**Hand-over after the customer visit: toy quadcopter camera drone**

The customer runs a chain of toy and hobby shops. He wants a ready-to-fly quadcopter with a camera for first-time pilots from 14 up, who fly in the living room and on the lawn. They crash often, and his returns desk wants repairs that a parent can do.

**What he asks for**
- 100,000 a year.
- Fits inside a 430 mm circle and is at most 125 mm tall. At most 150 g ready to fly.
- 0.13 h of hovering on a charge, at about 16 W. His shops already stock the charger, which is for 3.7 V lithium packs.
- Live 720p picture to a phone over Wi-Fi. It carries its own camera and nothing else.
- Flies with his existing 2.4 GHz handset, out to 100 m in the open. The radio must pass EN 300 328 and the battery UN 38.3.
- At least 50 mm of air under the lowest part of the body or camera, for take-off from short grass.
- Drifting against a flat wall, at any heading, must not bring a blade to the wall.
- Survives a tumble from 1 m onto grass.
- The pilot can tell front from back at dusk.
- Battery changed by hand. Anything that breaks or wears out is changed with a small screwdriver, without soldering.
- Dry weather only, 0 to 40 °C.

**Money**
USD 14 ex works with battery and camera, without handset and charger.

**Who makes it**
We are a toy maker with our own moulding hall, toolroom and assembly lines. Within an hour's drive are firms for pressed, turned, cast, headed and extruded metal, wire forming, sheet plastics, printing, circuit boards, small motors and battery packs.

---

**1. What 16 W can lift**

I plan on 120 g, or 30 g (0.29 N) a rotor. The ideal power to hover is T^1.5/√(2ρA). With a 136 mm propeller that is 0.29^1.5/√(2 × 1.2 × 0.0145) ≈ 0.84 W a rotor, or 3.4 W in all. That leaves a believable 21% for motor, gears, blades and electronics together.

The cheap alternative is a 56 mm propeller straight on the motor. Ideal power rises as the diameter falls, to 8.3 W, and at the same efficiency the battery must give about 40 W. So the propellers are large, slow and geared.

The cell follows: 16 W × 0.13 h / 3.7 V = 0.56 Ah. I take a 600 mAh pouch of 37 x 25 x 8 mm with its protection board.

For the tumble, I take the 150 g limit and a stop within 50 mm of grass and bending plastic: 1.5 N × 1000/50 = 30 N, on one leg or one propeller hub.

**2. Rotors, and what meets the wall first**

The rotors stand 115 mm from the centre. Neighbouring axes are then 163 mm apart, with 27 mm between the discs.

Each guard reaches 80 mm from its rotor axis and covers 88° of arc. Four of them cover nearly the full round, so a flat wall at any heading meets a guard 12 mm before a blade. Full rings would protect no better against a wall and would add about 9 g.

Over the guards the drone measures 2 × (115 + 80) = 390 mm.

**3. A body that is also frame, duct and motor mount**

A cross of 1.6 mm glass-fibre plate with 17 mm arms weighs about 22 g before it has a cover, motor mounts or lamp housings. Two ABS half shells with 0.9 mm walls are frame and cover in one, with the seats for drives and lamps moulded in. Each arm is a closed box about 17 x 14 mm at its neck, and the leads run inside.

Twelve screws from below join the shells. The sockets at the body locate the upper shell with 0.15 mm a side. Those at mid arm have 0.25 mm, because long arms shrink unequally.

**4. The drive: torque needed and torque given**

Brushless motors would last longer, but each needs a three-phase controller, and USD 14 doesn't allow four. I buy brushed coreless motors of 7 x 20 mm, which need one transistor each.

- Gearing: 9 to 60 teeth of module 0.3, or 6.67 to 1. 35,000 rpm at the motor gives 5,250 at the rotor.
- Motor constant: 3.7 V / 5,027 rad/s = 0.736 mN·m/A.
- At 1.5 A: 0.736 × (1.5 − 0.2) × 6.67 × 0.9 = 5.7 mN·m at the rotor. At the board's 2 A limit it is 7.9.
- Needed in a hover: an estimated 4.1 mN·m at 4,100 rpm.
- Full thrust: at 5,000 rpm the propeller takes 4.1 × (5,000/4,100)² = 6.1 mN·m, or about 1.6 A. It then lifts 30 × 1.49 ≈ 45 g, and all four lift 1.5 times the weight.

The rotor shaft runs in two oil-filled bronze bushes, 15.5 mm apart. The tooth load of about 0.9 N puts some 1.2 N on the lower one. That is 0.2 MPa at 0.54 m/s, which is light duty, so ball bearings would be wasted money.

The shaft is 1.95 mm steel. A 30 N knock at blade height acts 13.8 mm above the upper bush: 30 × 13.8/0.73 mm³ ≈ 570 MPa. Soft wire would bend, so it is hardened to 38 HRC, or about 1,200 MPa.

An ABS holder carries motor and bushes together, so one moulding sets the gears' centre distance. Its ear is clamped between the shells. The main gear is acetal and the pinion PA6, since unlike plastics wear better on each other.

With an open rim under each pod, grass and hair could reach the gears. The lower shell therefore closes under them with a 0.9 mm floor, 0.5 mm below the pinion. The four floors and their deeper rims weigh about 2.4 g.

**5. Parts that take the crash**

Propellers, guards and legs are polypropylene, which bends where ABS cracks. Each comes off with one screw. The propeller sits on two flats of an acetal sleeve, so its screw carries only the lift. A small pip marks the anticlockwise propellers and their arms.

The legs reach the ground 80 mm from the centre and leave 58 mm under the camera.

**6. Cell, plug and camera under one door**

The battery door is part of the belly, with moulded pins and a moulded spring latch, so it needs no tool and no extra pieces. A tray forms the bay's roof and walls and carries the flight board on top. The bay is 8.8 mm high, which leaves the cell room to swell.

The battery leads lie folded beside the cell, so the plug can be drawn out of the bay and joined by hand. The camera is a bought 720p Wi-Fi module in a vented case under the door.

**7. Current and leads**

| Path | Worst current | Rating |
|---|---|---|
| Cell | 4 × 2 + 0.4 = 8.4 A | 15 A |
| Battery plug | 8.4 A | 9 A |
| Fuse | 8.4 A | 10 A |
| Motor plug | 2 A | 3 A |
| Slide switch | 0.4 A | 0.5 A |

A switch for 8.4 A would be large and dear. The small one feeds only processor, motion sensor, radio, lights and camera, and when it is off every motor's transistor is held off.

All arm leads end in keyed plugs and lie in forks of the lower shell's ribs. A 31 mm wire, a quarter wave at 2.4 GHz, serves as aerial. Lamps under the arms shine red in front and green behind.

**8. Making**

- Moulded, because 100,000 sets a year pay for the tools: shells, caps, holders, tray, door and camera case in ABS; propellers, guards and legs in PP; main gears and sleeves in acetal; pinions in PA6; lenses in PS. Wells, vents and sockets of the shells lie along the pull, so these tools need no slides.
- Camera case: one moulding, used twice. One lens tool serves both colours.
- Rotor shafts: cold headed, knurled, hardened, ground and nickel plated.
- Flight board and light strips: etched and reflowed.
- Bought: motors, bushes, cell, camera module, switch, plugs, aerial and 32 thread-forming screws.

**9. Assembly**

1. Press pinions on motors and gears on shafts, each to its stop.
2. Press bushes and motor into each holder, pass the shaft up and press on the sleeve.
3. Screw the flight board to the tray and draw the battery leads into their slot.
4. Lay lenses, light strips, camera socket and door in the lower shell. Screw the tray down over the door's pins.
5. Set in the switch and the four drives, plug in the leads and press them into their forks.
6. Add caps and upper shell; drive twelve screws from below.
7. Fit guards, legs and propellers, then cell and camera.

**10. Check against the brief**

- 430 mm circle: met, 390 mm.
- 125 mm height: met, about 111 mm at the blades' leading edges.
- 50 mm underneath: met, 58 mm at the camera and about 57 mm at its lead.
- 150 g: to be tested. I plan on 120 g; a cautious tally of the pieces gives 138 g, which cuts thrust to about 1.3 times the weight. The changes below must fit in the other 12 g. At 150 g thrust is only 4 × 45/150 = 1.2 times the weight, and whether the drone still steers well then must be flown.
- 3.7 V: met. Whether the plug of his charger fits the battery's is still to be tested.
- 16 W: missed. The estimate is 3.7 × 4.5 A = 16.7 W, slightly over; at 138 g it is 16.7 × (138/120)^1.5 ≈ 21 W, and at the 150 g limit 16.7 × (150/120)^1.5 ≈ 23 W. Does the buyer accept that?
- 0.13 h: missed. 0.6/4.5 = 0.133 h empties the cell, with no reserve, and at 21 W it lasts 0.6 × 3.7/21 = 0.11 h. It must be larger, and its bay too: at the 150 g limit 23 × 0.13/3.7 = 0.81 Ah, plus some for landing.
- 720p: met by the module.
- His handset, 100 m, EN 300 328, UN 38.3: to be tested.
- Flat wall: missed. A guard touches 12 mm before a blade, but from an estimated 3 N the thin guards bend up to the blades, where a pushing hand can meet them. Their low weight doesn't excuse that: they must be stiffer, for a load still to be worked out.
- 1 m tumble: to be tested. A 30 N knock at blade height puts about 60 N on the upper bush, and that bends the holder's ABS tower at the lower one: 60 × 14/20.9 mm³ ≈ 40 MPa, about all that ABS bears. The tower must be thicker at its foot.
- Front from back at dusk: missed. The lamps shine downward, so they show least when the drone flies below eye level. They must show red and green from above too, on the same current, since the slide switch has only 0.1 A to spare. How that light gets out through the upper shell, and whether enough is left below, has to be worked out.
- Battery by hand: met. The latch needs no tool, and the leads bring the plug 45 mm out of the bay. How many openings the latch's ABS bow stands isn't shown: its strain has to be worked out.
- Repairs without soldering: met. The battery socket wears too, and its leads are soldered to the flight board, so board, leads and socket are sold as one spare. A motor costs patience, though: propellers, guards and legs come off before the twelve shell screws, 24 screws in all. The spare is best sold as a whole drive, since pinion, gear and bushes are pressed on. The flight board takes the tray's two screws and its own four as well, 30 in all, and is a dear spare for a worn socket.
- Dry, 0 to 40 °C: to be tested. The floor that keeps grass and hair off the gears also shuts a way out for the motors' cooling air, so their heat must be measured at 40 °C.
- 100,000 a year: to be tested in a pilot run.
- USD 14: not costed, which must be done before release. Brushed motors, plain bushes, the small switch, the moulded latch and the shared tools serve it.

The 2 A limit depends on firmware still to be written; without it a blocked motor would draw about 4.8 A. That could start a fire, so each motor also has a resettable fuse on the flight board. It is still to be tested, from 0 to 40 °C, that this fuse carries 2 A and trips when the motor is blocked.

The model that follows doesn't yet have the larger cell and bay, the stiffer guards, the thicker towers or the lamps that show from above. All must be made and proved before release, and the drone then weighed again.

design.py (build123d, millimetres) builds the pieces and their assembly, and ends with product, the parts list, where each made piece names the folder of its shop programs. Its other words: bodies: what moves as one, the first standing still; joins: how the copies of a body hold; joints: a tree, each at 0 in the pose drawn; after: joints that move first; holds_by: the pair that keeps a setting, or hand, or load; stops: copies that meet at the end of a range; couples: gears, screws, belts and cables; cables: drawn only; order: each copy with the way it comes from, and how far; show: about six seconds of the product at work; limbs: a latch, tab or flap that bends as part of its piece; yearly: how many are made in a year; spec: the ratings, loads, sizes and flows of such a product; aside: pushed off its place meanwhile; drives: what moves each axis; tools: tool points with their payload; balances: it walks, flies, swims or balances. Part 1 of 2:

FILE: design.py
"""Toy quadcopter: two moulded shells, four geared coreless drives, guards, legs and a belly camera."""
import functools
import math

from build123d import *


# ---- Layout. Heights are above the floor. An arm's sizes run along x from the body centre,
# a pod's along x from its rotor shaft, and the body's along u (to the nose) and v (to the left).
ROTOR_R = 115
NOSE = 225  # heading of the nose from +x
ARMS = {"rear left": (0, 1, 105), "rear right": (90, -1, 9), "front right": (180, 1, 77), "front left": (270, -1, 12)}  # heading, 1 for anticlockwise, blade angle
BELLY_Z, SEAM_Z, DECK_Z, HUB_Z = 67.5, 82.5, 88.4, 110.5
WALL, THIN = 0.9, 1  # shells, small mouldings
DRAFT, SEAT_DRAFT = 1, 0.6  # degrees, on walls and in holes that grip
FLOOR_Z = BELLY_Z + WALL
PLAY, LEAD_IN = 0.1, 0.3  # between mouldings that only locate each other; chamfer on spigots and sockets

# ---- Skin. Half an arm's outline at the seam, from the valley to the tip of the pod:
# x, y, how far the flank leans in to the crown, and how far to the keel.
POD_R, POD_FLOOR_Z = 13, 77.5
OUTLINE = [(24, 24, 8, 7), (29, 20, 8.2, 7), (36, 16.6, 8, 6.8), (46, 13.8, 7.4, 6.2), (59, 11.4, 6.4, 5.2), (73, 9.7, 5.2, 4.2),
           (86, 8.7, 4.3, 3.4), (95, 8.6, 3.8, 2.8), (101, 9.6, 3.7, 2.2), (106, 11.2, 4, 1.6), (110.5, 12.5, 4.5, 1.2),
           *[(ROTOR_R + POD_R * math.sin(math.radians(a)), POD_R * math.cos(math.radians(a)), 4.8, 1.1) for a in (0, 22.5, 45, 67.5, 90)]]
CROWN = [(0, 100), (12, 99.6), (26, 98.2), (47, 95.1), (74, 91.7), (95, 89.7), (104, 88.9), (111, DECK_Z)]  # radius, height
KEEL = [(31, BELLY_Z), (42, 68.4), (62, 71.4), (74, 73.4), (86, 74.9), (97, 76.2), (106, POD_FLOOR_Z)]
FULLNESS = (0.07, 0.62)  # control point of a flank, as shares of its lean and of its height
BADGE_R, BADGE_EDGE_Z, BADGE_Z, BADGE_SLOPE = 22.5, 99.3, 101, 25  # low round boss on the crown
PANEL, PANEL_H = [(59, 3), (64, 5.8), (101, 4.2)], 0.35  # raised panel on each arm: x, half width
FAIRING_X, FAIRING_W, FAIRING_Z = 89.5, 1.6, 92  # fin that rises from the panel to the motor cap: its toe, width and top
PIP_D, PIP_H, PIP_X = 1.4, 0.25, 78  # a pip marks the arms that take an anticlockwise propeller
PAD_X, PAD_W, PAD_Z, PAD_SLOPE = (32, 56), 10, 66.5, 50  # blister that carries a leg
UPPER_VENTS = ((50.5, 53, 55.5), 9.2, 3.4)  # x of each slot, y of the middle one, length
LOWER_VENTS = ((60, 62.5, 65), 7.2, 3)
VENT_W, VENT_SLANT, VENT_RUN = 1, 10, 0.17  # width, degrees off square, fall of y along x; cored along the mould's pull
RIM_Z, RIM_FLOOR_Z, RIM_R, RIM_TAIL = 71, 72.3, 11.2, (-12, 5.5)  # rim round the gears; top of the floor that closes it under them; its small end: x, radius
BUMPER_Z, BUMPER_W, BUMPER_TIP = 69.3, 12, 2.8
LUG_X, LUG_D, LUG_Z = 12, 5, 76.5  # boss on the tip of a pod

# ---- Screws and bosses
SCREW, BOARD_SCREW, GUARD_SCREW = (1.7, 8), (1.7, 6), (1.7, 12)  # diameter, length; they form their own thread, which locks them
LEG_SCREW, SMALL_SCREW, PROP_SCREW = (2, 8), (1.4, 6), (1.4, 5)
PILOT, CLEAR, SMALL_PILOT, SMALL_CLEAR, LEG_PILOT, LEG_CLEAR = 1.35, 1.9, 1.1, 1.6, 1.6, 2.2
BOSS_D, WELL_D, WELL_BOSS_D, SOCKET_H = 3.8, 4.1, 6.1, 1
CENTRE_SCREW = (9, 23.8, 89)  # u, v, floor of the socket in which the two bosses meet
ARM_SCREW = (58.5, 84.5)  # x, the same floor
NECK_SCREW = (94, 78.4)  # this socket takes the spigot under the motor holder's ear, which clocks the holder
SOCKET_PLAY = (0.15, 0.25, 0.15)  # a side, for these three: the centre locates the shells, and the arms leave room for unequal shrinkage
EAR_Z = NECK_SCREW[1] + SOCKET_H
LOWER_RIBS = ((46, 71.5), (58, 79.3), (73, 78.2), (NECK_SCREW[0], 79.3))  # x, top edge
UPPER_RIBS = ((38, 93), (66, 89.6), (78, 88.4))  # x, lower edge
RIB, HORN_W, HORN_H = 0.9, 1.3, 1.5  # the horns of the lower ribs guide the upper shell onto the seam
FORKS = [x for x, _ in LOWER_RIBS[1:]]  # these ribs have a fork beside each horn
FORK_W, FORK_Z = 1.5, 80.4  # it grips a pair of leads below the seam and away from the bosses: width, floor

# ---- Drive
MODULE, PINION_TEETH, GEAR_TEETH, SHIFT, PRESSURE_ANGLE = 0.3, 9, 60, 0.3, 20
RATIO = GEAR_TEETH / PINION_TEETH
PINION_ADDENDUM, GEAR_ADDENDUM, DEDENDUM = 0.95, 1.15, 1.4  # in modules; both tips keep a land of 0.12
BACKLASH, MESH_ROOM = 0.08, 0.04  # off the gear's teeth; added to the centre distance. Contact ratio 1.3, and 1.1 with the centres 0.1 further apart
MOTOR_X = -MODULE * (PINION_TEETH + GEAR_TEETH) / 2 - MESH_ROOM
MOTOR_D, MOTOR_L, MOTOR_SHAFT, MOTOR_E, MOTOR_NOSE = 7, 20, 1, 4, (2.5, 0.5)  # 720 coreless motor
MOTOR_Z = 77.6  # its front face
VOLTS, MOTOR_FREE_RPM, MOTOR_RPM, MESH_EFFICIENCY = 3.7, 48000, 35000, 0.9  # MOTOR_RPM: at full throttle
MOTOR_IDLE_AMPS, MOTOR_AMPS, MOTOR_LIMIT_AMPS = 0.2, 1.5, 2  # unloaded; at full throttle; the most that the flight board lets a motor draw
MOTOR_KT = VOLTS / (MOTOR_FREE_RPM * math.pi / 30)  # N m an ampere
KNURL_GRIP, PINION_GRIP = 0.1, 0.01  # interference: the hubs on the crests of the shaft's knurls, which bite into them; the pinion between its ribs
PINION_RIBS, BUSH_RIBS, MOTOR_RIBS = (3, 0.25, 0.05), (6, 0.4, 0.1), (5, 0.4, 0.08)  # crush ribs in a bore: count, radius, height
PINION_H, PINION_FLOOR = 4, 0.8  # it is pressed on until the motor's shaft meets its floor
PINION_Z = MOTOR_Z - MOTOR_E - PINION_FLOOR
GEAR_Z, GEAR_FACE, GEAR_WEB, GEAR_RIM_R, GEAR_HUB_D, GEAR_HOLES = 74.5, 1.8, 1, 7.5, 4.4, (6, 4.9, 3.4)  # holes: count, radius, diameter
BUSH_BORE, BUSH_D, BUSH_L, BUSH_PROUD = 2, 4, 3, 0.2
TOWER_Z, TOWER_D, TOWER_BORE = (POD_FLOOR_Z + WALL, 96.5), 5.8, 2.8
END_FLOAT = 0.3  # left when the gear is pressed against the shaft's head and the sleeve onto its tip
GEAR_HUB_H = TOWER_Z[0] - BUSH_PROUD - END_FLOAT / 2 - GEAR_Z
SLEEVE_Z = TOWER_Z[1] + BUSH_PROUD + END_FLOAT / 2
SLEEVE_D, SLEEVE_L, SLEEVE_FLATS = 3.9, 10.2, 3.1
SLEEVE_BORE_L, SLEEVE_WEB, SLEEVE_PILOT_L = 4.8, 0.9, 1.2  # the shaft's tip stops on the web; its journal runs so far into the sleeve
SLEEVE_GATE_ROOM = 1.4  # the propeller's flats begin so much higher than the sleeve's, clear of the gate mark
SHAFT_D, SHAFT_HEAD, SHAFT_SEAT_D, SHAFT_TOP_D, SHAFT_STEP = BUSH_BORE - 0.05, (3, 0.6), 2.1, 1.9, 0.3
SHAFT_L = SLEEVE_Z + SLEEVE_BORE_L - GEAR_Z
SHAFT_TOP_L = SLEEVE_BORE_L - SLEEVE_PILOT_L - SHAFT_STEP
SOCKET_Z, SOCKET_D, SOCKET_HOLE, SOCKET_BAND = (76.8, 88.5), 9, 4.6, 2.9
SOCKET_SLOT_Z, SOCKET_SLOT_ANGLE = 83.6, 45  # a slot on each side holds the motor's leads against the can while the cap goes on
RING_R, RING_FLANGE_R, RING_Z = (8.9, 10), 10.8, POD_FLOOR_Z + WALL
SPOKES, SPOKE_H = (-115, -40, 40, 115), 1.8
EAR_W, GUSSET_Y, GUSSET_H = 6.6, 2.7, (0.6, 3)  # the ear and its two gussets; their height at the screw and at the socket

# ---- Motor cap
CAP_R, CAP_TOWER_R, CAP_LINK_R = 6.6, 4.4, 5.2
CAP_Z, CAP_DOME, CAP_ROUND, CAP_HOLE = 100.5, 0.5, 1.2, 4.8
CAP_SLOTS, CAP_SLOT_W, CAP_SLOT_Z, CAP_SLOT_R = range(-126, 127, 36), 1, 94.5, 4.6  # degrees from the arm
CAP_DIMPLE = (2, 0.2)  # round the gate mark on its crown: diameter, depth
CAP_WALL, CAP_FLANGE, CAP_FOOT_Z = 1.1, 0.9, DECK_Z - WALL - THIN
CAP_STOPS, CAP_STOP_R, CAP_STOP_D = (-70, 70, 180), 3.25, 1.2  # pegs over the rim of the can, which keep the motor down

# ---- Propeller. Along a blade: radius, slope across the chord, curvature, thickness.
PROP_R, PROP_ROOT_R, PROP_TIP_ROUND = 68, 12, (1.5, 3.5)
BLADE = [(0, 0, 0.023, 1.8), (10, 0.26, 0.023, 1.25), (35, 0.24, 0.02, 1), (70, 0.18, 0.014, 0.8)]
LEADING, TRAILING, WAIST = (4.2, 4.2), (13.3, 6.4), 3.6  # edges from the blade's axis at root and tip; half width at the hub
STEM_D, STEM_Z, PROP_WELL_D = 5.9, 98.4, 3.4
PROP_FLOOR = 1  # under the screw's head
PROP_PIP_R = 7  # the anticlockwise propeller has the pip of its arm on each blade

# ---- Guard
GUARD_R, GUARD_ANGLE, GUARD_ROD, GUARD_H, GUARD_EDGE = 80, 44, 2.6, 2.8, 0.7
GUARD_ROOT_R, GUARD_RISE, GUARD_BOWL_X = 16.5, 13.5, -24  # the rods rise on a bowl whose axis lies inboard
GUARD_CORNER, GUARD_BLEND = 1.5, 4  # in the corners of its windows, and where the middle spoke meets the arc
GUARD_HORN, GUARD_HORN_D, GUARD_HORN_H = (0.5, 7.3), 4.6, 0.8
GUARD_PEG, GUARD_WELL = (2.4, 2.4), (3.8, 1.3)  # diameter, length
GUARD_POCKET, GUARD_POCKET_H = [(3.2, 6), (3.2, 8.6), (10.4, 10.4), (12.4, 3.8), (6, 3.2)], 1.3  # cored under the root, on each side

# ---- Leg: height, inner x, outer x, width, widest line as a share from the inner side
LEG = [(0, 75, 84.2, 9.2, 0.5), (1.2, 74.2, 85, 10.6, 0.5), (3.2, 74.2, 83, 8.2, 0.5), (5.6, 74.2, 81.2, 6.2, 0.5), (9, 73.7, 79.5, 5.2, 0.48),
       (14, 72.2, 77.7, 5, 0.42), (22, 69, 75, 5.4, 0.35), (32, 63.8, 71.2, 6, 0.3), (42, 56.5, 66.6, 6.6, 0.25), (49, 49, 62.4, 7, 0.2),
       (55, 41, 58.2, 7.2, 0.2), (61, 35.8, 54.4, 7.4, 0.18), (PAD_Z, 33, 51.4, 7.4, 0.18)]
FOOT_X = sum(LEG[0][1:3]) / 2
SPINE_Z, SPINE_H, SPINE_SHARE, SPINE_END = 8.5, 0.4, 0.7, 2  # bead down the outer face, rounded off at its end
FOOT_HOLLOW = [(0, FOOT_X, 3.3), (5.2, 77.9, 1.4)]  # height, x and radius at the sole and at its top
LEG_WALL, LEG_TOP, LEG_CHANNEL_Z = 1.5, 2, 6.5
LEG_SCREW_X, LEG_PEG_X, LEG_PEG, LEG_BOSS_D, LEG_BOSS_Z = 42, 48, (2.8, 3.5), 4.4, 73  # the screw stands midway between heel and toe
GATE_X, GATE_RELIEF = 37, (3.2, 0.3)  # a leg's top has a pocket for the lower shell's gate mark (diameter, depth)

# ---- Lights
LENS_X, LENS_L, LENS_W, LENS_Z = 77, 23, 6.2, 78.3  # LENS_Z: top of the collar that it rests on
STRIP = (23, 6.2, 0.8)
STRIP_Z = LENS_Z + THIN
STRIP_PADS = (-9, -6.2)  # x of the two leads
STRIP_POSTS, STRIP_POST_D = (74, 85), 2

# ---- Battery bay, door and board
BAY_U, BAY_V, BAY_Z, BAY_ROUND = (-25, 24.5), 19, 78, 1
CELL, CELL_AT = (37, 25, 8), (1, -6.2)  # pouch 802535 with its protection board; the bay leaves it a tenth to swell
DIVIDER_V, DIVIDER_U, BACK_WALL_U, BAY_RIB = 7.2, (-7, 17), -18.6, 1.1  # the walls round the cell; beside it lies a channel for the plugs and their slack
DIVIDER_GAP = 2  # above the door, so that a stray lead isn't pinched
TRAY_WALL, TRAY_EAR_V, TRAY_EAR_W, TRAY_EAR_T, TRAY_WINDOW = 1.1, 23.6, 6, 1.6, (24, 22)
LEAD_SLOT_U, LEAD_SLOT_V, LEAD_SLOT_W, LEAD_SLOT_RUN, LEAD_NOTCH_W = (-21.2, -22.8), 13, 1.4, 2.2, 4  # the battery leads are drawn into it from behind and wedged, which takes the pull off their pads
DOOR_GAP, PIN_D, PIN_L, KNUCKLE_W = 0.2, 2.4, 3, 2
CRADLE_V, CRADLE_H = (20.6, 21.8), 2.4  # the door's pins lie in cradles on the floor until the tray holds them down
DOOR_Z, DOOR_END_Z, DOOR_TAPER = BELLY_Z + 1.7, BELLY_Z + 1.2, (-17.5, -8)  # its inner face, and the same at the latch; between these u it thins
HINGE_Z = FLOOR_Z + PIN_D / 2 + PLAY / 2
KNUCKLE_R = HINGE_Z - BELLY_Z
HINGE_U = BAY_U[1] - KNUCKLE_R - PLAY
DOOR_OPEN = 90
HEEL_L, HEEL_W, HEEL_T, HEEL_BITE = 5.1, 27, 2.2, 1.3  # the open door's heel meets a rib in the tray
LATCH_W, LATCH_T, LATCH_TOP, LATCH_GAP, LATCH_LEAN, LATCH_BARB, LATCH_GRIP, LATCH_TRAVEL = 16, 1.3, 80, 1.1, 1.1, 1, 1.6, 7.5
LATCH_PLAY, LATCH_RAKE = 0.15, 0.15  # under the barb; its tip rises so that it swings clear of the ledge, at less than the angle of friction
BOARD, BOARD_Z, BOARD_ROUND, BOARD_HOLES = (38, 36, 1), 84.5, 3, (31, 29)
BOARD_PEGS, BOARD_PEG_D = [(-15.5, -10.6), (15.5, -10.6)], 1.5  # they place the board, and only nose forward
QUARTERS = [(-1, 1), (-1, -1), (1, -1), (1, 1)]  # signs of u and v for each arm
# Sockets on the board: u, v, turn. Pin 1, which is plus, lies toward a socket's own -x.
MOTOR_JACKS = [(9 * su, 15 * sv, 90 + 90 * su) for su, sv in QUARTERS]
LIGHT_JACKS = [(16.2 * su, 6.4 * sv, -90 * sv) for su, sv in QUARTERS]
SWITCH_JACK, CAMERA_LEAD_JACK = (-9.3, -7.6, 0), (10.6, 7.9, 180)
BATTERY_PADS, AERIAL_PAD = [(-16.6, 1.7), (-16.6, -1.7)], (17.2, 0)
# A family of wire-to-board plugs: pitch; the socket's length beyond its pins, width and height; the plug's height, and how deep it goes in.
SIGNAL_JACK, MOTOR_JACK, JACK_WALL = (1.25, 3, 3.2, 4.2, 4.2, 3), (2.5, 5, 3.8, 6, 6.5, 4.4), 0.4  # PicoBlade, 1 A; JST EH, 3 A
POWER_SOCKET, POWER_SOCKET_U, POWER_PLUG, POWER_PLUG_IN = (8, 4, 6.4), 10, (11, 2.8, 5.2), 4  # battery plugs of 2 mm pitch
POWER_V, POWER_Z = 16.7, DOOR_Z + PLAY + POWER_SOCKET[2] / 2  # the pair lies on the door, beside the cell
SWITCH, SWITCH_U, SWITCH_LEVER, SWITCH_TRAVEL, SWITCH_PITCH = (8.5, 3.7, 3.5), -32.3, (2, 1.5, 4), 2, 2.5
SWITCH_SLOT = (SWITCH_LEVER[0] + SWITCH_TRAVEL + 1, SWITCH_LEVER[1] + 1)
AERIAL_D, AERIAL_H, AERIAL_L = 0.8, 10, 22  # a quarter wave at 2.4 GHz

# ---- Camera
CAMERA_U, CAMERA, CAMERA_ROUND, CAMERA_WALL, CAMERA_EAR_V, CAMERA_EAR_W = -6, (26, 20, 8), 4, 1.15, 12.6, 4.6
CAMERA_RAIL, CAMERA_RAIL_V = (16, 1.1), 6  # two rails under the door bear on its lid: length, height
CAMERA_Z = BELLY_Z - CAMERA_RAIL[1] - CAMERA[2] / 2  # where its halves meet
CAMERA_BOARD, CAMERA_LENS_D, CAMERA_LENS_OUT = (23.4, 17.4, 0.8), 4.6, 1.2
CAMERA_NOTCH, CAMERA_VENTS, CAMERA_VENT = (5, 3, 0.7), (-7.5, -4.5, -1.5, 1.5), (8, 1.2)  # u, width and height of the notch; u of each slot; its size
CAMERA_JACK, CAMERA_JACK_RIDGE = (15.6, BAY_V + 2.8), (0.7, 1)  # socket in the belly; the ridge that it hangs by: how proud, height


def sloped(degrees, length):
    return math.tan(math.radians(degrees)) * abs(length)


def mirrored(a, b):
    return [(a, b), (a, -b)]


def quartered(a, b):
    return [(a, b), (-a, b), (-a, -b), (a, -b)]


def taper(d, tip_z, root_z, mode=Mode.ADD, draft=DRAFT):
    """A drafted boss or cored hole along z, d across at its tip."""
    radii = d / 2 + sloped(draft, root_z - tip_z), d / 2
    with Locations((0, 0, (tip_z + root_z) / 2)):
        Cone(*(radii if root_z < tip_z else radii[::-1]), abs(root_z - tip_z), mode=mode)


def bore(d, z0, z1, mode=Mode.SUBTRACT):
    with Locations((0, 0, (z0 + z1) / 2)):
        Cylinder(d / 2, abs(z1 - z0), mode=mode)


def block(xs, ys, zs, mode=Mode.ADD):
    with Locations(tuple(sum(span) / 2 for span in (xs, ys, zs))):
        Box(*(abs(b - a) for a, b in (xs, ys, zs)), mode=mode)


def rib(xs, ys, tip_z, root_z, mode=Mode.ADD):
    """A drafted rib or pocket along z, xs by ys at its tip."""
    grow = 2 * sloped(DRAFT, root_z - tip_z)
    ends = [Pos(sum(xs) / 2, sum(ys) / 2, z) * Face.make_rect(abs(xs[1] - xs[0]) + more, abs(ys[1] - ys[0]) + more) for z, more in ((tip_z, 0), (root_z, grow))]
    add(Solid.make_loft([end.outer_wire() for end in ends], True), mode=mode)


def drafted(sketch, tip_z, root_z, mode=Mode.ADD, draft=DRAFT):
    """A drafted extrusion along z of a sketch that is its size at the tip."""
    grown = sketch.face().outer_wire().offset_2d(sloped(draft, root_z - tip_z))
    root = Face(grown).moved(Location((0, 0, root_z)))
    root = root if root.normal_at().Z * (tip_z - root_z) > 0 else -root
    add(Solid.extrude_taper(root, (0, 0, tip_z - root_z), draft), mode=mode)


def ribbed_bore(d, ribs, z0, z1):
    """A seat whose crush ribs take up the moulding's scatter without straining the hub."""
    count, radius, proud = ribs
    with BuildSketch(mode=Mode.PRIVATE) as seat:
        Circle(d / 2)
        with PolarLocations(d / 2 - proud + radius, count):
            Circle(radius, mode=Mode.SUBTRACT)
    add(Solid.extrude(Pos(0, 0, z0) * seat.face(), (0, 0, z1 - z0)), mode=Mode.SUBTRACT)


def lead_in(d, mouth_z, depth):
    """A cone of 45 degrees, d across at the mouth of a bore; depth is signed."""
    radii = d / 2, d / 2 - abs(depth)
    with Locations((0, 0, mouth_z + depth / 2)):
        Cone(*(radii if depth > 0 else radii[::-1]), abs(depth), mode=Mode.SUBTRACT)


def spigot(d, tip_z, root_z):
    """A drafted boss with a lead-in on its tip."""
    edge = math.copysign(LEAD_IN, root_z - tip_z)
    taper(d, tip_z + edge, root_z)
    taper(d - 2 * LEAD_IN, tip_z, tip_z + edge, draft=45)


def teardrop(big, small_x, small):
    """Two circles and their tangents; the first lies at the origin."""
    cos = (big - small) / small_x
    sin = math.sqrt(1 - cos * cos)
    way = math.copysign(1, small_x)
    with BuildSketch() as plan:
        with BuildLine():
            head = ThreePointArc((big * cos, big * sin), (-way * big, 0), (big * cos, -big * sin))
            tail = ThreePointArc((small_x + small * cos, small * sin), (small_x + way * small, 0), (small_x + small * cos, -small * sin))
            Line(head @ 0, tail @ 0)
            Line(head @ 1, tail @ 1)
        make_face()
    return plan.sketch


def rounded_plan(x, y, length, width, radius):
    with BuildSketch() as plan:
        with Locations((x, y)):
            SlotOverall(length, width) if 2 * radius >= width else RectangleRounded(length, width, radius)
    return plan.sketch


def spread(rows, count, first=None, crowd=1):
    """More rows, on curves through the given ones that never overshoot. A crowd over 1 sets them closer at the start."""
    rates = [[(v - u) / (b[0] - a[0]) for u, v in zip(a, b)] for a, b in zip(rows, rows[1:])]
    slopes = [rates[0], *([2 * p * q / (p + q) if p * q > 0 else 0 for p, q in zip(a, b)] for a, b in zip(rates, rates[1:])), rates[-1]]
    first, out = rows[0][0] if first is None else first, []
    for i in range(count):
        s = first + (rows[-1][0] - first) * (i / (count - 1)) ** crowd
        k = max(j for j in range(len(rates)) if rows[j][0] <= s)
        h = rows[k + 1][0] - rows[k][0]
        t = (s - rows[k][0]) / h
        out.append([(1 + 2 * t) * (1 - t) ** 2 * a + t * (1 - t) ** 2 * h * p + t * t * (3 - 2 * t) * b + t * t * (t - 1) * h * q
                    for a, b, p, q in zip(rows[k], rows[k + 1], slopes[k], slopes[k + 1])])
    return out


# ---- The skin. side is 1 above the seam and -1 below; inward is the depth under the outer face.
def profile(points):
    return Edge.make_spline([(r, 0, z) for r, z in points], [(1, 0, 0), (1, 0, 0)])


@functools.cache
def height(side, r):
    points = CROWN if side > 0 else KEEL
    if not points[0][0] < r < points[-1][0]:
        return points[0 if r <= points[0][0] else -1][1]
    return profile(points).intersect(Plane.YZ.offset(r))[0].Z


@functools.cache
def turned(side, inward):
    """The crown or the keel, revolved."""
    points = [(r, z - side * inward) for r, z in (CROWN if side > 0 else KEEL)]
    far, base = ROTOR_R + 2 * POD_R, SEAM_Z - 2 * side
    rest = [points[-1], (far, points[-1][1]), (far, base), (0, base), (0, points[0][1])] + [points[0]] * bool(points[0][0])
    lines = Wire.make_polygon([(r, 0, z) for r, z in rest], close=False).edges()
    return Solid.revolve(Face(Wire([profile(points), *lines])), 360, Axis.Z).rotate(Axis.Z, 45)


def contour(side, t, inward, z=None):
    """The line along a flank, from pod to pod, at the share t of the way from the seam to the crown or keel."""
    plan = [Vector(x, y) for x, y, *_ in OUTLINE]
    chords = [b - a for a, b in zip(plan, plan[1:])]
    ways = [Vector(1, -1), *(a / a.length ** 2 + b / b.length ** 2 for a, b in zip(chords, chords[1:])), Vector(0, -1)]
    points = []
    for spot, way, row in zip(plan, ways, OUTLINE):
        into, lean = Vector(way.Y, -way.X).normalized(), row[2 if side > 0 else 3]
        rise = abs(height(side, round((spot + into * lean).length, 1)) - SEAM_Z)
        u, h = (size * (2 * t * (1 - t) * f + t * t) for size, f in zip((lean, rise), FULLNESS))
        du, dh = (size * (f * (1 - 2 * t) + t) for size, f in zip((lean, rise), FULLNESS))
        u, h = u + inward * dh / math.hypot(du, dh), h - inward * du / math.hypot(du, dh)
        points.append(spot + into * u + Vector(0, 0, SEAM_Z + side * h if z is None else z))
    points = points[::-1] + [Vector(p.Y, p.X, p.Z) for p in points[1:]]
    steps = [c.length for c in chords[::-1] + chords]
    pace = (points[1] - points[0]).length / steps[0]
    return Edge.make_spline(points, [(0, pace, 0), (-pace, 0, 0)], parameters=[sum(steps[:k]) for k in range(len(points))], scale=False)


@functools.cache
def horn_y(x):
    """The outer face of a rib's horn, just inside an arm's wall."""
    return round(contour(-1, 0, 0, SEAM_Z).intersect(Plane.YZ.offset(x))[0].Y, 1) - WALL - 3 * PLAY


@functools.cache
def half_body(side, inward=0):
    """Flanks lofted through their contours and trimmed by the crown or keel. A room runs past the seam."""
    rim = contour(side, -0.04 * bool(inward), inward, SEAM_Z - side * 0.5 * bool(inward))
    rings = [rim, *(contour(side, t, inward) for t in (0.3, 0.6, 0.9, 1.2))]
    lid = contour(side, 1.2, inward, SEAM_Z + side * 25)
    four = lambda shape: [shape.rotate(Axis.Z, 90 * k) for k in range(4)]
    flank, band = Shell.make_loft([Wire([ring]) for ring in rings]).face(), Face.make_surface_from_curves(rings[-1], lid)
    flanks = Solid(Shell([*four(flank), *four(band), Face(Wire(four(rim))), Face(Wire(four(lid)))])).fix()
    return (flanks & turned(side, inward)).solid()


@functools.cache
def lower_body(inward=0):
    """The lower half with the four blisters for the legs."""
    less = 2 * inward * math.tan(math.radians(45 - PAD_SLOPE / 2))
    with BuildPart() as blister:
        with BuildSketch(Plane.XY.offset(PAD_Z + inward)):
            with Locations((sum(PAD_X) / 2, 0)):
                SlotOverall(PAD_X[1] - PAD_X[0] - less, PAD_W - less)
        with BuildSketch(Plane.XY.offset(PAD_Z + inward + 8)):
            with Locations((sum(PAD_X) / 2 + 3, 0)):
                SlotOverall(PAD_X[1] - PAD_X[0] - less + 12, PAD_W - less + 6)
        loft(ruled=True)
    with BuildPart() as body:
        add(half_body(-1, inward))
        with PolarLocations(0, 4):
            add(blister.part)
    return body.part


def vents(xs, y, length, side):
    """The slots on both flanks of one arm."""
    with BuildPart() as slots:
        with BuildSketch(Plane.XY.offset(SEAM_Z + side * 2)):
            for x in xs:
                for hand in (1, -1):
                    with Locations((x, hand * (y - (x - xs[1]) * VENT_RUN))):
                        SlotOverall(length, VENT_W, rotation=hand * (90 + VENT_SLANT))
        extrude(amount=side * 14)
    return slots.part


def cap_plan(more):
    """The motor cap's outline about the rotor shaft, grown by more."""
    with BuildSketch() as plan:
        add(teardrop(CAP_TOWER_R + more, MOTOR_X, CAP_LINK_R + more))
        with Locations((MOTOR_X, 0)):
            Circle(CAP_R + more)
    return plan.sketch


BODY = Rot(0, 0, NOSE)  # from u, v to x, y
ROOF_Z = {x: height(1, x) - WALL / 2 for x in (round(math.hypot(*CENTRE_SCREW[:2])), ARM_SCREW[0], NECK_SCREW[0], *STRIP_POSTS)}
SCREW_SETS = [([BODY * Pos(u, v) for u, v in quartered(*CENTRE_SCREW[:2])], CENTRE_SCREW[2]),
              *(([Rot(0, 0, 90 * k) * Pos(x, 0) for k in range(4)], z) for x, z in (ARM_SCREW, NECK_SCREW))]  # places, floor of their sockets
SHELL_SCREWS = [(place, z) for places, z in SCREW_SETS for place in places]


def switch_slot():
    with Locations(BODY * Pos(SWITCH_U + PLAY, 0, SEAM_Z)):
        Box(4, *SWITCH_SLOT, align=(Align.MAX, Align.CENTER, Align.CENTER), mode=Mode.SUBTRACT)


def make_upper_shell():
    with BuildPart() as panel:
        with BuildSketch(Plane.XY.offset(DECK_Z - WALL)):
            Polygon(*[(x, -y) for x, y in PANEL], *PANEL[::-1], align=None)
        extrude(amount=12)
        add(turned(1, -PANEL_H), mode=Mode.INTERSECT)
    with BuildPart() as fairing:
        cap_x = ROTOR_R + MOTOR_X - CAP_R
        rib((FAIRING_X, cap_x + 1), (-FAIRING_W / 2, FAIRING_W / 2), FAIRING_Z + 1, DECK_Z)
        with BuildSketch(Plane.XZ):
            Polygon((FAIRING_X, DECK_Z), (cap_x + 1, DECK_Z), (cap_x + 1, FAIRING_Z), (cap_x - 1, FAIRING_Z), (FAIRING_X, height(1, FAIRING_X)), align=None)
        extrude(amount=FAIRING_W, both=True, mode=Mode.INTERSECT)
    with BuildPart() as ribs:
        for x, z in UPPER_RIBS:
            rib((x - RIB / 2, x + RIB / 2), (-20, 20), z, CROWN[0][1])
        add(half_body(1, WALL / 2), mode=Mode.INTERSECT)
        for x in STRIP_POSTS:  # these hold the light strip and its lens down
            with Locations((x, 0)):
                taper(STRIP_POST_D, STRIP_Z + STRIP[2], ROOF_Z[x])
    with BuildPart() as switch_rib:  # it holds the switch down, and runs up into the wall so that the core draws
        with Locations(BODY):
            rib((SWITCH_U - 4, SWITCH_U + SWITCH[2]), (-RIB / 2, RIB / 2), SEAM_Z + SWITCH[1] / 2 + PLAY, CROWN[0][1])
        add(half_body(1, WALL / 2), mode=Mode.INTERSECT)
    with BuildPart() as openings:
        with BuildSketch(Plane.XY.offset(SEAM_Z + 3)):
            with Locations((ROTOR_R, 0)):
                add(cap_plan(PLAY))
                with Locations(*mirrored(*GUARD_HORN)):
                    Circle((GUARD_PEG[0] + PLAY) / 2)
        extrude(amount=8)
        with Locations((ROTOR_R + LUG_X, 0)):
            taper(CLEAR - PLAY / 2, SEAM_Z - 1, DECK_Z + 1)
        add(vents(*UPPER_VENTS, 1))
    with BuildPart() as shell:
        add(half_body(1))
        with BuildSketch(Plane.XZ):
            with BuildLine():
                dome = TangentArc((0, BADGE_Z), (BADGE_R, BADGE_EDGE_Z), tangent=(1, 0))
                Polyline(dome @ 1, (BADGE_R + 3, BADGE_EDGE_Z - sloped(BADGE_SLOPE, 3)), (0, BADGE_EDGE_Z - sloped(BADGE_SLOPE, 3)), dome @ 0)
            make_face()
        revolve()
        with PolarLocations(0, 4):
            add(panel.part)
            add(fairing.part)
        with Locations(*[Rot(0, 0, heading) * Pos(PIP_X, 0) for heading, hand, _ in ARMS.values() if hand > 0]):
            taper(PIP_D - 2 * PIP_H, height(1, PIP_X) + PANEL_H + PIP_H, height(1, PIP_X), draft=30)
        add(half_body(1, WALL), mode=Mode.SUBTRACT)
        with PolarLocations(0, 4):
            add(ribs.part)
        with PolarLocations(ROTOR_R + LUG_X, 4):
            taper(LUG_D, DECK_Z, SEAM_Z)
        for places, z in SCREW_SETS:
            roof, z = ROOF_Z[min(ROOF_Z, key=lambda x: abs(x - places[0].position.length))], EAR_Z + THIN if z == NECK_SCREW[1] else z
            with Locations(*places):
                spigot(BOSS_D, z, roof)
                taper(PILOT - sloped(SEAT_DRAFT, roof - z), roof - WALL / 2, z, Mode.SUBTRACT, SEAT_DRAFT)
                lead_in(PILOT + 2 * LEAD_IN, z, 1.5 * LEAD_IN)
        add(switch_rib.part)
        with PolarLocations(0, 4):
            add(openings.part, mode=Mode.SUBTRACT)
        switch_slot()
    return shell.part


def lower_room(inward):
    """All that lies inside the lower shell or above its seam."""
    with BuildPart() as room:
        add(lower_body(inward))
        block((-150, 150), (-150, 150), (SEAM_Z, SEAM_Z + 40))
    return room.part


def make_lower_shell():
    with BuildPart() as rim:  # round the gears, dropping to a bumper at the tip
        drafted(teardrop(RIM_R, *RIM_TAIL), BUMPER_Z, POD_FLOOR_Z + WALL / 2)
        with BuildSketch(Plane.YZ) as skirt:
            Polygon((-POD_R, SEAM_Z), (-POD_R, RIM_Z), (-BUMPER_W / 2, RIM_Z), (-BUMPER_TIP / 2, BUMPER_Z + PLAY), (BUMPER_TIP / 2, BUMPER_Z + PLAY),
                    (BUMPER_W / 2, RIM_Z), (POD_R, RIM_Z), (POD_R, SEAM_Z), align=None)
            fillet(skirt.vertices().filter_by(lambda v: abs(v.X) < POD_R - 1), 2)
        extrude(amount=2 * POD_R, both=True, mode=Mode.INTERSECT)
        block((-2 * POD_R, 0), (-POD_R, POD_R), (BUMPER_Z, RIM_Z), Mode.SUBTRACT)
    with BuildPart() as ribs:
        for x, z in LOWER_RIBS:
            outer, top = horn_y(x), SEAM_Z + HORN_H
            with BuildPart(mode=Mode.PRIVATE) as one:
                rib((x - RIB / 2, x + RIB / 2), (-20, 20), top, PAD_Z)
                with BuildSketch(Plane.YZ.offset(x)):
                    half, inner = [(19, PAD_Z), (19, SEAM_Z - 1), (outer, SEAM_Z - 1), (outer - 2 * PLAY, top)], outer - HORN_W
                    if x in FORKS:
                        prong, lean, mouth = inner - FORK_W, sloped(SEAT_DRAFT, top - FORK_Z), top - 2 * LEAD_IN
                        half += [(inner + LEAD_IN, top), (inner + lean, mouth), (inner, FORK_Z), (prong, FORK_Z), (prong - lean, mouth), (prong - LEAD_IN, top),
                                 (prong - THIN, top), (prong - THIN - sloped(DRAFT, top - z), z)]
                    else:
                        half += [(inner, top), (inner - sloped(20, STRIP_Z - z), z)]
                    Polygon(*half, *[(-y, h) for y, h in half[::-1]], align=None)
                extrude(amount=2, both=True, mode=Mode.INTERSECT)
            add(one.part)
        drafted(rounded_plan(LENS_X, 0, LENS_L + 2 * THIN + PLAY, LENS_W + 2 * THIN + PLAY, LENS_W), LENS_Z, PAD_Z)
        for x, d in ((LEG_SCREW_X, LEG_BOSS_D), (LEG_PEG_X, LEG_PEG[0] + 2 * WALL + 2 * PLAY)):
            with Locations((x, 0)):
                taper(d, LEG_BOSS_Z, PAD_Z)
    with BuildPart() as centre:
        with Locations(*mirrored(0, TRAY_EAR_V)):
            spigot(BOSS_D, BAY_Z, BELLY_Z)
        half, top = PIN_D / 2 + PLAY, FLOOR_Z + CRADLE_H
        with BuildPart(mode=Mode.PRIVATE) as cradles:
            for hand in (1, -1):
                rib((HINGE_U - half - THIN - LEAD_IN, HINGE_U + half + THIN + LEAD_IN), (hand * CRADLE_V[0], hand * CRADLE_V[1]), top, PAD_Z)
            with BuildSketch(Plane.XZ):
                seat = [(half, FLOOR_Z), (half + sloped(DRAFT, CRADLE_H), top - 1), (half + 0.5, top)]
                Polygon(*[(HINGE_U + u, z) for u, z in seat], *[(HINGE_U - u, z) for u, z in seat[::-1]], align=None)
            extrude(amount=CRADLE_V[1] + 1, both=True, mode=Mode.SUBTRACT)
        add(cradles.part)
        length, width, tall = jack_size(3)
        with Locations(CAMERA_JACK):
            rib((-length / 2 - THIN - PLAY, length / 2 + THIN + PLAY), (-width / 2 - THIN - PLAY, width / 2 + THIN + PLAY), BELLY_Z + tall - CAMERA_JACK_RIDGE[1], BELLY_Z)
        back, side = SWITCH_U + SWITCH[2] + PLAY, SWITCH[0] / 2 + PLAY  # the switch's cradle
        rib((SWITCH_U - 4, back), (-RIB / 2, RIB / 2), SEAM_Z - SWITCH[1] / 2, BELLY_Z)
        for hand in (1, -1):
            rib((SWITCH_U - 4, back + THIN), (hand * side, hand * (side + THIN)), SEAM_Z - PLAY, BELLY_Z)
            rib((back, back + THIN), (hand * (side - THIN), hand * (side + THIN)), SEAM_Z + HORN_H, BELLY_Z)
    with BuildPart() as inside:
        with PolarLocations(0, 4):
            add(ribs.part)
        add(BODY * centre.part)
        for places, z in SCREW_SETS:
            with Locations(*places):
                taper(WELL_BOSS_D, z + SOCKET_H, PAD_Z)
        add(lower_room(WALL / 2), mode=Mode.INTERSECT)
    with BuildPart() as openings:
        with Locations((ROTOR_R, 0)):
            less = WALL + sloped(DRAFT, RING_Z + PLAY - RIM_FLOOR_Z)
            drafted(teardrop(RIM_R - less, RIM_TAIL[0], RIM_TAIL[1] - less), RIM_FLOOR_Z, RING_Z + PLAY)  # the gears' room, cored from above
            drafted(teardrop(RIM_R - WALL, RIM_TAIL[0], RIM_TAIL[1] - WALL), RIM_FLOOR_Z - WALL, BUMPER_Z - 1)  # hollows the bumper under the floor
        with Locations((ROTOR_R + LUG_X, 0)):
            bore(PILOT, LUG_Z + WALL, SEAM_Z + 1, Mode.ADD)
        drafted(rounded_plan(LENS_X, 0, LENS_L, LENS_W, LENS_W), BELLY_Z + 2, LENS_Z + 1)
        with Locations((LEG_SCREW_X, 0)):
            bore(LEG_PILOT, PAD_Z - 1, LEG_BOSS_Z + 1, Mode.ADD)
        with Locations((LEG_PEG_X, 0)):
            taper(LEG_PEG[0], LEG_BOSS_Z + 1, PAD_Z - 1, draft=SEAT_DRAFT)
        add(vents(*LOWER_VENTS, -1))
    with BuildPart() as shell:
        add(lower_body())
        with PolarLocations(ROTOR_R, 4):
            add(rim.part)
        add(lower_body(WALL), mode=Mode.SUBTRACT)
        add(inside.part)
        with PolarLocations(ROTOR_R + LUG_X, 4):
            add(lower_lug())
        with PolarLocations(0, 4):
            add(openings.part, mode=Mode.SUBTRACT)
        for (places, z), play in zip(SCREW_SETS, SOCKET_PLAY):
            with Locations(*places):
                taper(WELL_D, z - WALL, PAD_Z - 1, Mode.SUBTRACT)
                bore(CLEAR + 2 * PLAY, z - WALL - 1, z + 1)
                bore(BOSS_D + 2 * play, z, z + SOCKET_H)
                lead_in(BOSS_D + 2 * (play + LEAD_IN), z + SOCKET_H, -1.5 * LEAD_IN)
        with Locations(BODY):
            with Locations((sum(BAY_U) / 2, 0, BELLY_Z)):
                Box(BAY_U[1] - BAY_U[0], 2 * BAY_V, 4, mode=Mode.SUBTRACT)
            with Locations(*mirrored(0, TRAY_EAR_V)):
                bore(PILOT, FLOOR_Z + 1, BAY_Z + 1)
            with Locations(CAMERA_JACK):
                rib((-length / 2 - PLAY, length / 2 + PLAY), (-width / 2 - PLAY, width / 2 + PLAY), BELLY_Z - 0.1, BELLY_Z + tall, Mode.SUBTRACT)
        switch_slot()
    return shell.part


def lower_lug():
    with BuildPart(mode=Mode.PRIVATE) as lug:
        taper(LUG_D, LUG_Z, SEAM_Z)
        fillet(lug.edges().sort_by(Axis.Z)[0], 1.5)
    return lug.part


def cap_body(inward):
    """The cap's outside, or the room in it."""
    foot = CAP_FOOT_Z - bool(inward)
    less = inward + sloped(DRAFT, CAP_Z - DECK_Z)
    with BuildPart() as body:
        with BuildSketch(Plane.XZ) as section:
            with BuildLine():
                dome = TangentArc((MOTOR_X, CAP_Z - inward), (MOTOR_X - CAP_R + less, CAP_Z - CAP_DOME - inward), tangent=(-1, 0))
                Polyline(dome @ 1, (MOTOR_X - CAP_R + inward - sloped(DRAFT, DECK_Z - foot), foot), (MOTOR_X, foot), dome @ 0)
            make_face()
            fillet(section.vertices().filter_by(lambda v: v.Y > DECK_Z).sort_by(Axis.X)[0], max(CAP_ROUND - inward, 0.3))
        revolve(axis=Axis((MOTOR_X, 0, 0), (0, 0, 1)))
        drafted(teardrop(CAP_TOWER_R - less, MOTOR_X, CAP_LINK_R - less), TOWER_Z[1] + CAP_WALL - inward, foot)
        if not inward:
            fillet(body.faces().filter_by(Plane.XY).sort_by(Axis.Z)[-1].edges().filter_by(lambda e: e.bounding_box().max.X > -1), 0.5)
    return body.part


def make_motor_cap():
    with BuildPart() as cap:
        add(cap_body(0))
        with BuildSketch(Plane.XY.offset(CAP_FOOT_Z)):
            add(teardrop(CAP_TOWER_R + CAP_FLANGE, MOTOR_X, CAP_LINK_R + CAP_FLANGE))
        extrude(amount=THIN)
        add(cap_body(CAP_WALL), mode=Mode.SUBTRACT)
        bore(CAP_HOLE, TOWER_Z[1] - 1, CAP_Z)
        with Locations(*[Pos(MOTOR_X, 0) * Rot(0, 0, a) * Pos(CAP_STOP_R, 0) for a in CAP_STOPS]):
            taper(CAP_STOP_D, MOTOR_Z + MOTOR_L + PLAY, CAP_Z - CAP_WALL / 2)
        with Locations((MOTOR_X, 0)):
            lead_in(CAP_DIMPLE[0], CAP_Z, -CAP_DIMPLE[1])
        with Locations(*[Pos(MOTOR_X, 0) * Rot(0, 0, 180 + a) for a in CAP_SLOTS]):
            rib((CAP_SLOT_R, CAP_R + 1), (-CAP_SLOT_W / 2, CAP_SLOT_W / 2), CAP_SLOT_Z, CAP_Z + 1, Mode.SUBTRACT)
    return cap.part


def make_motor_holder():
    ear_x, ear_z, top = NECK_SCREW[0] - ROTOR_R, EAR_Z + THIN, SOCKET_Z[1]
    with BuildPart() as gussets:
        for y in (GUSSET_Y, -GUSSET_Y):
            rib((ear_x - 1, MOTOR_X), (y - RIB / 2, y + RIB / 2), ear_z + GUSSET_H[1], ear_z)
        with BuildSketch(Plane.XZ):
            Polygon((ear_x, ear_z), (MOTOR_X, ear_z), (MOTOR_X, ear_z + GUSSET_H[1]), (MOTOR_X - SOCKET_D / 2, ear_z + GUSSET_H[1]), (ear_x, ear_z + GUSSET_H[0]), align=None)
        extrude(amount=EAR_W, both=True, mode=Mode.INTERSECT)
    with BuildPart() as seat:  # a plain band above the shoulder and a drafted bore; the crush ribs are straight in the band and run out toward the mouth
        count, radius, proud = MOTOR_RIBS
        band, band_z = MOTOR_D / 2, MOTOR_Z + SOCKET_BAND
        opening = sloped(SEAT_DRAFT, top - band_z)
        with BuildSketch(Plane.XZ):
            Polygon((0, SOCKET_Z[0]), (SOCKET_HOLE / 2, SOCKET_Z[0]), (SOCKET_HOLE / 2, MOTOR_Z), (band, MOTOR_Z), (band, band_z), (band + opening, top), (0, top), align=None)
        revolve()
        with PolarLocations(band - proud + radius, count, 180):
            bore(2 * radius, MOTOR_Z, band_z)
            taper(2 * (radius - opening), top, band_z, Mode.SUBTRACT, SEAT_DRAFT)
        taper(MOTOR_D - 2 * proud, top - 0.7, top, draft=30)
        for hand in (1, -1):
            with Locations(Rot(0, 0, 180 + hand * SOCKET_SLOT_ANGLE)):
                rib((band - 1, SOCKET_D / 2 + 0.5), (-FORK_W / 2, FORK_W / 2), SOCKET_SLOT_Z, top)
    with BuildPart() as holder:
        with BuildSketch(Plane.XZ):  # ring, with a spigot into the pod's rim
            Polygon((RING_R[0], SOCKET_Z[0]), (RING_R[1] - PLAY - LEAD_IN, SOCKET_Z[0]), (RING_R[1] - PLAY, SOCKET_Z[0] + LEAD_IN), (RING_R[1], RING_Z),
                    (RING_FLANGE_R, RING_Z), (RING_FLANGE_R, RING_Z + THIN), (RING_R[0], RING_Z + THIN), align=None)
        revolve()
        with Locations((LUG_X, 0)):  # cut away for the pod's lug
            bore(LUG_D + 1.6, SOCKET_Z[0], SEAM_Z)
        with BuildSketch(Plane.XY.offset(RING_Z)):
            with Locations(*[Rot(0, 0, a) for a in SPOKES]):
                Rectangle(RING_R[1], THIN, align=(Align.MIN, Align.CENTER))
        extrude(amount=SPOKE_H)
        taper(TOWER_D, TOWER_Z[1], TOWER_Z[0])
        rib((MOTOR_X, 0), (-THIN / 2, THIN / 2), SOCKET_Z[1] - 1, RING_Z)
        with Locations((MOTOR_X, 0)):
            taper(SOCKET_D, SOCKET_Z[1], RING_Z)
            bore(SOCKET_D, SOCKET_Z[0], RING_Z, Mode.ADD)
        with BuildSketch(Plane.XY.offset(EAR_Z)):
            SlotCenterPoint(((ear_x + MOTOR_X) / 2, 0), (ear_x, 0), EAR_W)
        extrude(amount=THIN)
        with Locations((ear_x, 0)):
            spigot(BOSS_D, NECK_SCREW[1], EAR_Z)
            bore(CLEAR + 2 * PLAY, NECK_SCREW[1], ear_z)
        add(gussets.part)
        with Locations((MOTOR_X, 0)):
            add(seat.part, mode=Mode.SUBTRACT)
        for end, inward in zip(TOWER_Z, (1, -1)):
            taper(TOWER_BORE, sum(TOWER_Z) / 2, end, Mode.SUBTRACT)
            ribbed_bore(BUSH_D, BUSH_RIBS, end, end + inward * (BUSH_L - BUSH_PROUD))
            lead_in(BUSH_D + 0.5, end, inward * 0.5)
    return holder.part


def toothed(teeth, shift, addendum, thinned=0):
    """An involute spur wheel's outline, with a tooth on +x."""
    pitch, pressure = MODULE * teeth / 2, math.radians(PRESSURE_ANGLE)
    base, tip, root = pitch * math.cos(pressure), pitch + MODULE * (addendum + shift), pitch - MODULE * (DEDENDUM - shift)
    involute = lambda r: math.tan(a := math.acos(min(base / r, 1))) - a
    half = lambda r: (MODULE * (math.pi / 2 + 2 * shift * math.tan(pressure)) - thinned) / (2 * pitch) + involute(pitch) - involute(r)
    at = lambda r, a: (r * math.cos(a), r * math.sin(a))
    foot, edges = max(base, root), []  # under the base circle a flank is radial
    radii = foot, (foot + tip) / 2, tip
    for k in range(teeth):
        mid, following = 2 * math.pi * k / teeth, 2 * math.pi * (k + 1) / teeth
        gap = [at(r, mid + half(foot)) for r in sorted({foot, root})[::-1]] + [at(r, following - half(foot)) for r in sorted({foot, root})]
        edges += [Edge.make_three_point_arc(*[at(r, mid - half(r)) for r in radii]), Edge.make_line(at(tip, mid - half(tip)), at(tip, mid + half(tip))),
                  Edge.make_three_point_arc(*[at(r, mid + half(r)) for r in radii[::-1]]), *(Edge.make_line(a, b) for a, b in zip(gap, gap[1:]))]
    return Face(Wire(edges))


def make_main_gear():
    count, radius, d = GEAR_HOLES
    with BuildPart() as gear:
        extrude(toothed(GEAR_TEETH, -SHIFT, GEAR_ADDENDUM, BACKLASH), amount=GEAR_FACE)
        bore(2 * GEAR_RIM_R, GEAR_WEB, GEAR_FACE)
        taper(GEAR_HUB_D, GEAR_HUB_H, GEAR_WEB)
        with PolarLocations(radius, count):
            bore(d, 0, GEAR_FACE)
        bore(SHAFT_SEAT_D - KNURL_GRIP, 0, GEAR_HUB_H)
        chamfer(gear.faces().sort_by(Axis.Z)[0].edges().filter_by(GeomType.CIRCLE).filter_by(lambda e: e.arc_center.length < 0.01), 0.2)
    return gear.part


def make_pinion():
    with BuildPart() as pinion:
        extrude(toothed(PINION_TEETH, SHIFT, PINION_ADDENDUM), amount=PINION_H)
        ribbed_bore(MOTOR_SHAFT - PINION_GRIP, PINION_RIBS, PINION_FLOOR, PINION_H)
        lead_in(MOTOR_SHAFT + 0.3, PINION_H, -0.25)
    return pinion.part

# The rotor shaft's outline, radius and height: head, knurled gear seat, journal, knurled top.
SHAFT_PROFILE = [(0, -SHAFT_HEAD[1]), (SHAFT_HEAD[0] / 2 - 0.2, -SHAFT_HEAD[1]), (SHAFT_HEAD[0] / 2, 0.2 - SHAFT_HEAD[1]), (SHAFT_HEAD[0] / 2, 0), (SHAFT_SEAT_D / 2, 0),
                 (SHAFT_SEAT_D / 2, GEAR_HUB_H - 2 * SHAFT_STEP), (SHAFT_D / 2, GEAR_HUB_H - SHAFT_STEP), (SHAFT_D / 2, SHAFT_L - SHAFT_TOP_L - SHAFT_STEP),
                 (SHAFT_TOP_D / 2, SHAFT_L - SHAFT_TOP_L), (SHAFT_TOP_D / 2, SHAFT_L - SHAFT_STEP), (SHAFT_TOP_D / 2 - 0.15, SHAFT_L), (0, SHAFT_L)]


def make_rotor_shaft():
    with BuildPart() as shaft:
        with BuildSketch(Plane.XZ):
            Polygon(*SHAFT_PROFILE, align=None)
        revolve()
    return shaft.part


def sleeve_body(more, flats_z):
    """The sleeve's outside with its two driving flats, grown by more."""
    with BuildPart(mode=Mode.PRIVATE) as body:
        bore(SLEEVE_D + more, 0, SLEEVE_L, Mode.ADD)
        for hand in (1, -1):
            block((-SLEEVE_D, SLEEVE_D), (hand * (SLEEVE_FLATS + more) / 2, hand * SLEEVE_D), (flats_z, SLEEVE_L), Mode.SUBTRACT)
    return body.part


def make_shaft_sleeve():
    with BuildPart() as sleeve:
        add(sleeve_body(0, SLEEVE_BORE_L))
        chamfer(sleeve.faces().sort_by(Axis.Z)[-1].edges(), LEAD_IN)
        bore(SHAFT_TOP_D - KNURL_GRIP, 0, SLEEVE_BORE_L)
        bore(SHAFT_D, 0, SLEEVE_BORE_L - SHAFT_TOP_L)
        bore(SMALL_PILOT, SLEEVE_BORE_L + SLEEVE_WEB, SLEEVE_L)
        chamfer(sleeve.faces().sort_by(Axis.Z)[0].inner_wires()[0].edges(), 0.2)
    return sleeve.part


def blade_sheet(hand, top, bottom):
    """The twisted sheet of both blades between two shares of its thickness; the origin is the top of the hub."""
    rows = spread(BLADE, 15)
    rows = [(-x, -slope, *rest) for x, slope, *rest in rows[:0:-1]] + rows
    reach, sections = TRAILING[0] + 2, []
    for x, slope, curve, thick in rows:
        arcs = [Edge.make_bezier((x, -reach, -hand * slope * reach - curve * reach ** 2 - down), (x, 0, curve * reach ** 2 - down),
                                 (x, reach, hand * slope * reach - curve * reach ** 2 - down)) for down in (top(thick), bottom(thick))]
        sections.append(Wire([*arcs, *(Edge.make_line(arcs[0] @ t, arcs[1] @ t) for t in (0, 1))]))
    return Solid.make_loft(sections)


def propeller(hand):
    """hand is 1 for the propeller that turns anticlockwise."""
    with BuildSketch() as plan:
        with BuildLine():
            for end in (1, -1):
                at = lambda x, y: (end * x, end * hand * y)
                Spline(at(0, WAIST), at(PROP_ROOT_R, LEADING[0]), tangents=[at(1, 0), at(1, 0)])
                Polyline(at(PROP_ROOT_R, LEADING[0]), at(PROP_R, LEADING[1]), at(PROP_R, -TRAILING[1]), at(PROP_ROOT_R, -TRAILING[0]))
                Spline(at(PROP_ROOT_R, -TRAILING[0]), at(0, -WAIST), tangents=[at(-0.55, 1), at(-1, 0)])
        make_face()
        for edge, radius in zip((1, -1), PROP_TIP_ROUND):
            fillet(plan.vertices().filter_by(lambda v: abs(v.X) > PROP_R - 0.01 and abs(edge * hand * v.Y * v.X / PROP_R - (LEADING[1] if edge > 0 else TRAILING[1])) < 0.01), radius)
    seat = SLEEVE_Z + SLEEVE_L - HUB_Z
    with BuildPart() as prop:
        add(blade_sheet(hand, lambda thick: 0, lambda thick: thick))
        extrude(plan.sketch, amount=20, both=True, mode=Mode.INTERSECT)
        taper(STEM_D, STEM_Z - HUB_Z, -THIN - 0.2)
        add(Pos(0, 0, SLEEVE_Z - HUB_Z) * sleeve_body(PLAY, SLEEVE_BORE_L + SLEEVE_GATE_ROOM), mode=Mode.SUBTRACT)
        chamfer(prop.faces().sort_by(Axis.Z)[0].inner_wires()[0].edges(), 0.3)
        bore(PROP_WELL_D, seat + PROP_FLOOR, 2)
        bore(SMALL_CLEAR, seat - 1, 0)
        if hand > 0:
            with PolarLocations(PROP_PIP_R, 2):
                bore(PIP_D, -0.6, PIP_H + 0.1, Mode.ADD)
    return prop.part


def make_anticlockwise_propeller():
    return propeller(1)


def make_clockwise_propeller():
    return propeller(-1)


def guard_bowl(low, high):
    """The bowl on which the guard's rods lie, between two heights above its underside at the root."""
    start, end = GUARD_ROOT_R + 1 - GUARD_BOWL_X, GUARD_R - GUARD_BOWL_X
    with BuildPart(mode=Mode.PRIVATE) as bowl:
        with BuildSketch(Plane.XZ):
            with BuildLine():
                far = end + 12
                arcs = [TangentArc((start, z), (far, z + GUARD_RISE * ((far - start) / (end - start)) ** 2), tangent=(1, 0)) for z in (low, high)]
                Polyline(arcs[0] @ 0, (0, low), (0, high), arcs[1] @ 0)
                Line(arcs[0] @ 1, arcs[1] @ 1)
            make_face()
        revolve()
    return Pos(GUARD_BOWL_X, 0) * Rot(0, 0, 180) * bowl.part


def make_guard():
    polar = lambda r, a: (r * math.cos(math.radians(a)), r * math.sin(math.radians(a)))
    with BuildSketch() as plan:
        with BuildSketch(mode=Mode.PRIVATE) as fan:
            Polygon((0, 0), polar(2 * GUARD_R, -GUARD_ANGLE), polar(2 * GUARD_R, GUARD_ANGLE), align=None)
            offset(amount=GUARD_ROD / 2)
            Circle(GUARD_R, mode=Mode.INTERSECT)
        add(fan.sketch)
        with BuildSketch(mode=Mode.PRIVATE) as windows:
            for hand in (1, -1):
                with BuildSketch(mode=Mode.PRIVATE) as window:
                    Polygon(*[polar(*p) for p in ((GUARD_ROOT_R - 1.5, 0), (2 * GUARD_R, 0), (2 * GUARD_R, hand * GUARD_ANGLE), (GUARD_ROOT_R - 1.5, hand * GUARD_ANGLE))][::hand], align=None)
                    offset(amount=-GUARD_ROD / 2)
                    Circle(GUARD_R - GUARD_ROD, mode=Mode.INTERSECT)
                    blend = window.vertices().sort_by(Axis.X)[-1]
                    corners = [v for v in window.vertices() if v.X < blend.X]
                    fillet(blend, GUARD_BLEND)
                    fillet([window.vertices().sort_by_distance(v)[0] for v in corners], GUARD_CORNER)
                add(window.sketch)
        add(windows.sketch, mode=Mode.SUBTRACT)
        with BuildSketch(mode=Mode.PRIVATE) as horns:
            x, y = GUARD_HORN
            tip = polar(GUARD_ROOT_R + 2, GUARD_ANGLE + 2)
            Polygon((x, y + GUARD_HORN_D / 2), (x, -y - GUARD_HORN_D / 2), (tip[0], -tip[1]), polar(GUARD_ROOT_R - 4, -GUARD_ANGLE), polar(GUARD_ROOT_R - 4, GUARD_ANGLE), tip, align=None)
            with Locations(*mirrored(x, y)):
                Circle(GUARD_HORN_D / 2)
        add(horns.sketch)
        Circle(CAP_TOWER_R + 0.3, mode=Mode.SUBTRACT)
        fillet(plan.vertices().group_by(Axis.Y)[0] + plan.vertices().group_by(Axis.Y)[-1], 2)
    with BuildPart() as guard:
        add(guard_bowl(0, GUARD_H))
        extrude(plan.sketch, amount=30, both=True, mode=Mode.INTERSECT)
        walls = guard.faces().filter_by(lambda face: abs(face.normal_at().Z) < 0.01)
        fillet([edge for wall in walls for edge in wall.edges() if abs(edge.tangent_at().Z) < 0.9], GUARD_EDGE)
        with BuildSketch() as pockets:
            Polygon(*GUARD_POCKET[::-1], align=None)
            fillet(pockets.vertices(), 0.8)
            mirror(about=Plane.XZ)
        extrude(amount=GUARD_POCKET_H, dir=(0, 0, 1), mode=Mode.SUBTRACT)
        with Locations(*mirrored(*GUARD_HORN)):
            with Locations((0, 0, GUARD_H)):
                Cone(GUARD_HORN_D / 2 - 0.5, GUARD_HORN_D / 2 - 1.2, GUARD_HORN_H, align=(Align.CENTER, Align.CENTER, Align.MIN))
            taper(GUARD_PEG[0] - PLAY, -GUARD_PEG[1], 0)
        with Locations((LUG_X, 0, GUARD_H)):
            CounterBoreHole(CLEAR / 2, GUARD_WELL[0] / 2, GUARD_WELL[1], GUARD_H)
    return guard.part


def leg_rows(first=None):
    """Height, inner x, x of the widest line, outer x, half width."""
    return [(z, inner, inner + share * (outer - inner), outer, width / 2) for z, inner, outer, width, share in spread(LEG, 25, first, 1.6)]


def leg_section(z, inner, mid, outer, half):
    """A full oval whose halves lean in from the widest line, for draft."""
    halves = []
    for depth in (outer - mid, inner - mid):
        side = [(0, half), (0.8 * depth, half - sloped(2, depth)), (1.2 * depth, 0.7 * half)]
        halves.append(Edge.make_bezier(*[(mid + x, y, z) for x, y in side + [(x, -y) for x, y in side[::-1]]]))
    return Wire(halves)


def leg_channel(more=0):
    """The hollow that is cored from the leg's inner side, grown into the wall by more."""
    rows, wall = leg_rows(LEG_CHANNEL_Z - 2), LEG_WALL - more
    slants = [math.hypot(1, (b[3] - a[3]) / (b[0] - a[0])) for a, b in zip(rows, rows[1:])]
    with BuildPart(mode=Mode.PRIVATE) as channel:
        sections = []
        for (z, inner, mid, outer, half), slant in zip(rows, slants + slants[-1:]):
            back, end, wide = inner - 2, outer - wall * slant, half - wall
            side = [(back, wide + sloped(2, mid - back)), (back + 0.9 * (end - back), wide - sloped(1, end - back)), (back + 1.15 * (end - back), 0.75 * wide)]
            curve = Edge.make_bezier(*[(x, y, z) for x, y in side + [(x, -y) for x, y in side[::-1]]])
            sections.append(Wire([curve, Edge.make_line(curve @ 1, curve @ 0)]))
        add(Solid.make_loft(sections))
        with BuildSketch(Plane.XZ):
            floor, top, lean = LEG_CHANNEL_Z - more, PAD_Z - LEG_TOP + more, lambda x, at: sloped(DRAFT, 1) * (x - at)
            Polygon((20, floor + lean(20, FOOT_X)), (90, floor + lean(90, FOOT_X)), (90, top - lean(90, LEG_SCREW_X)), (20, top - lean(20, LEG_SCREW_X)), align=None)
        extrude(amount=10, both=True, mode=Mode.INTERSECT)
    return channel.part
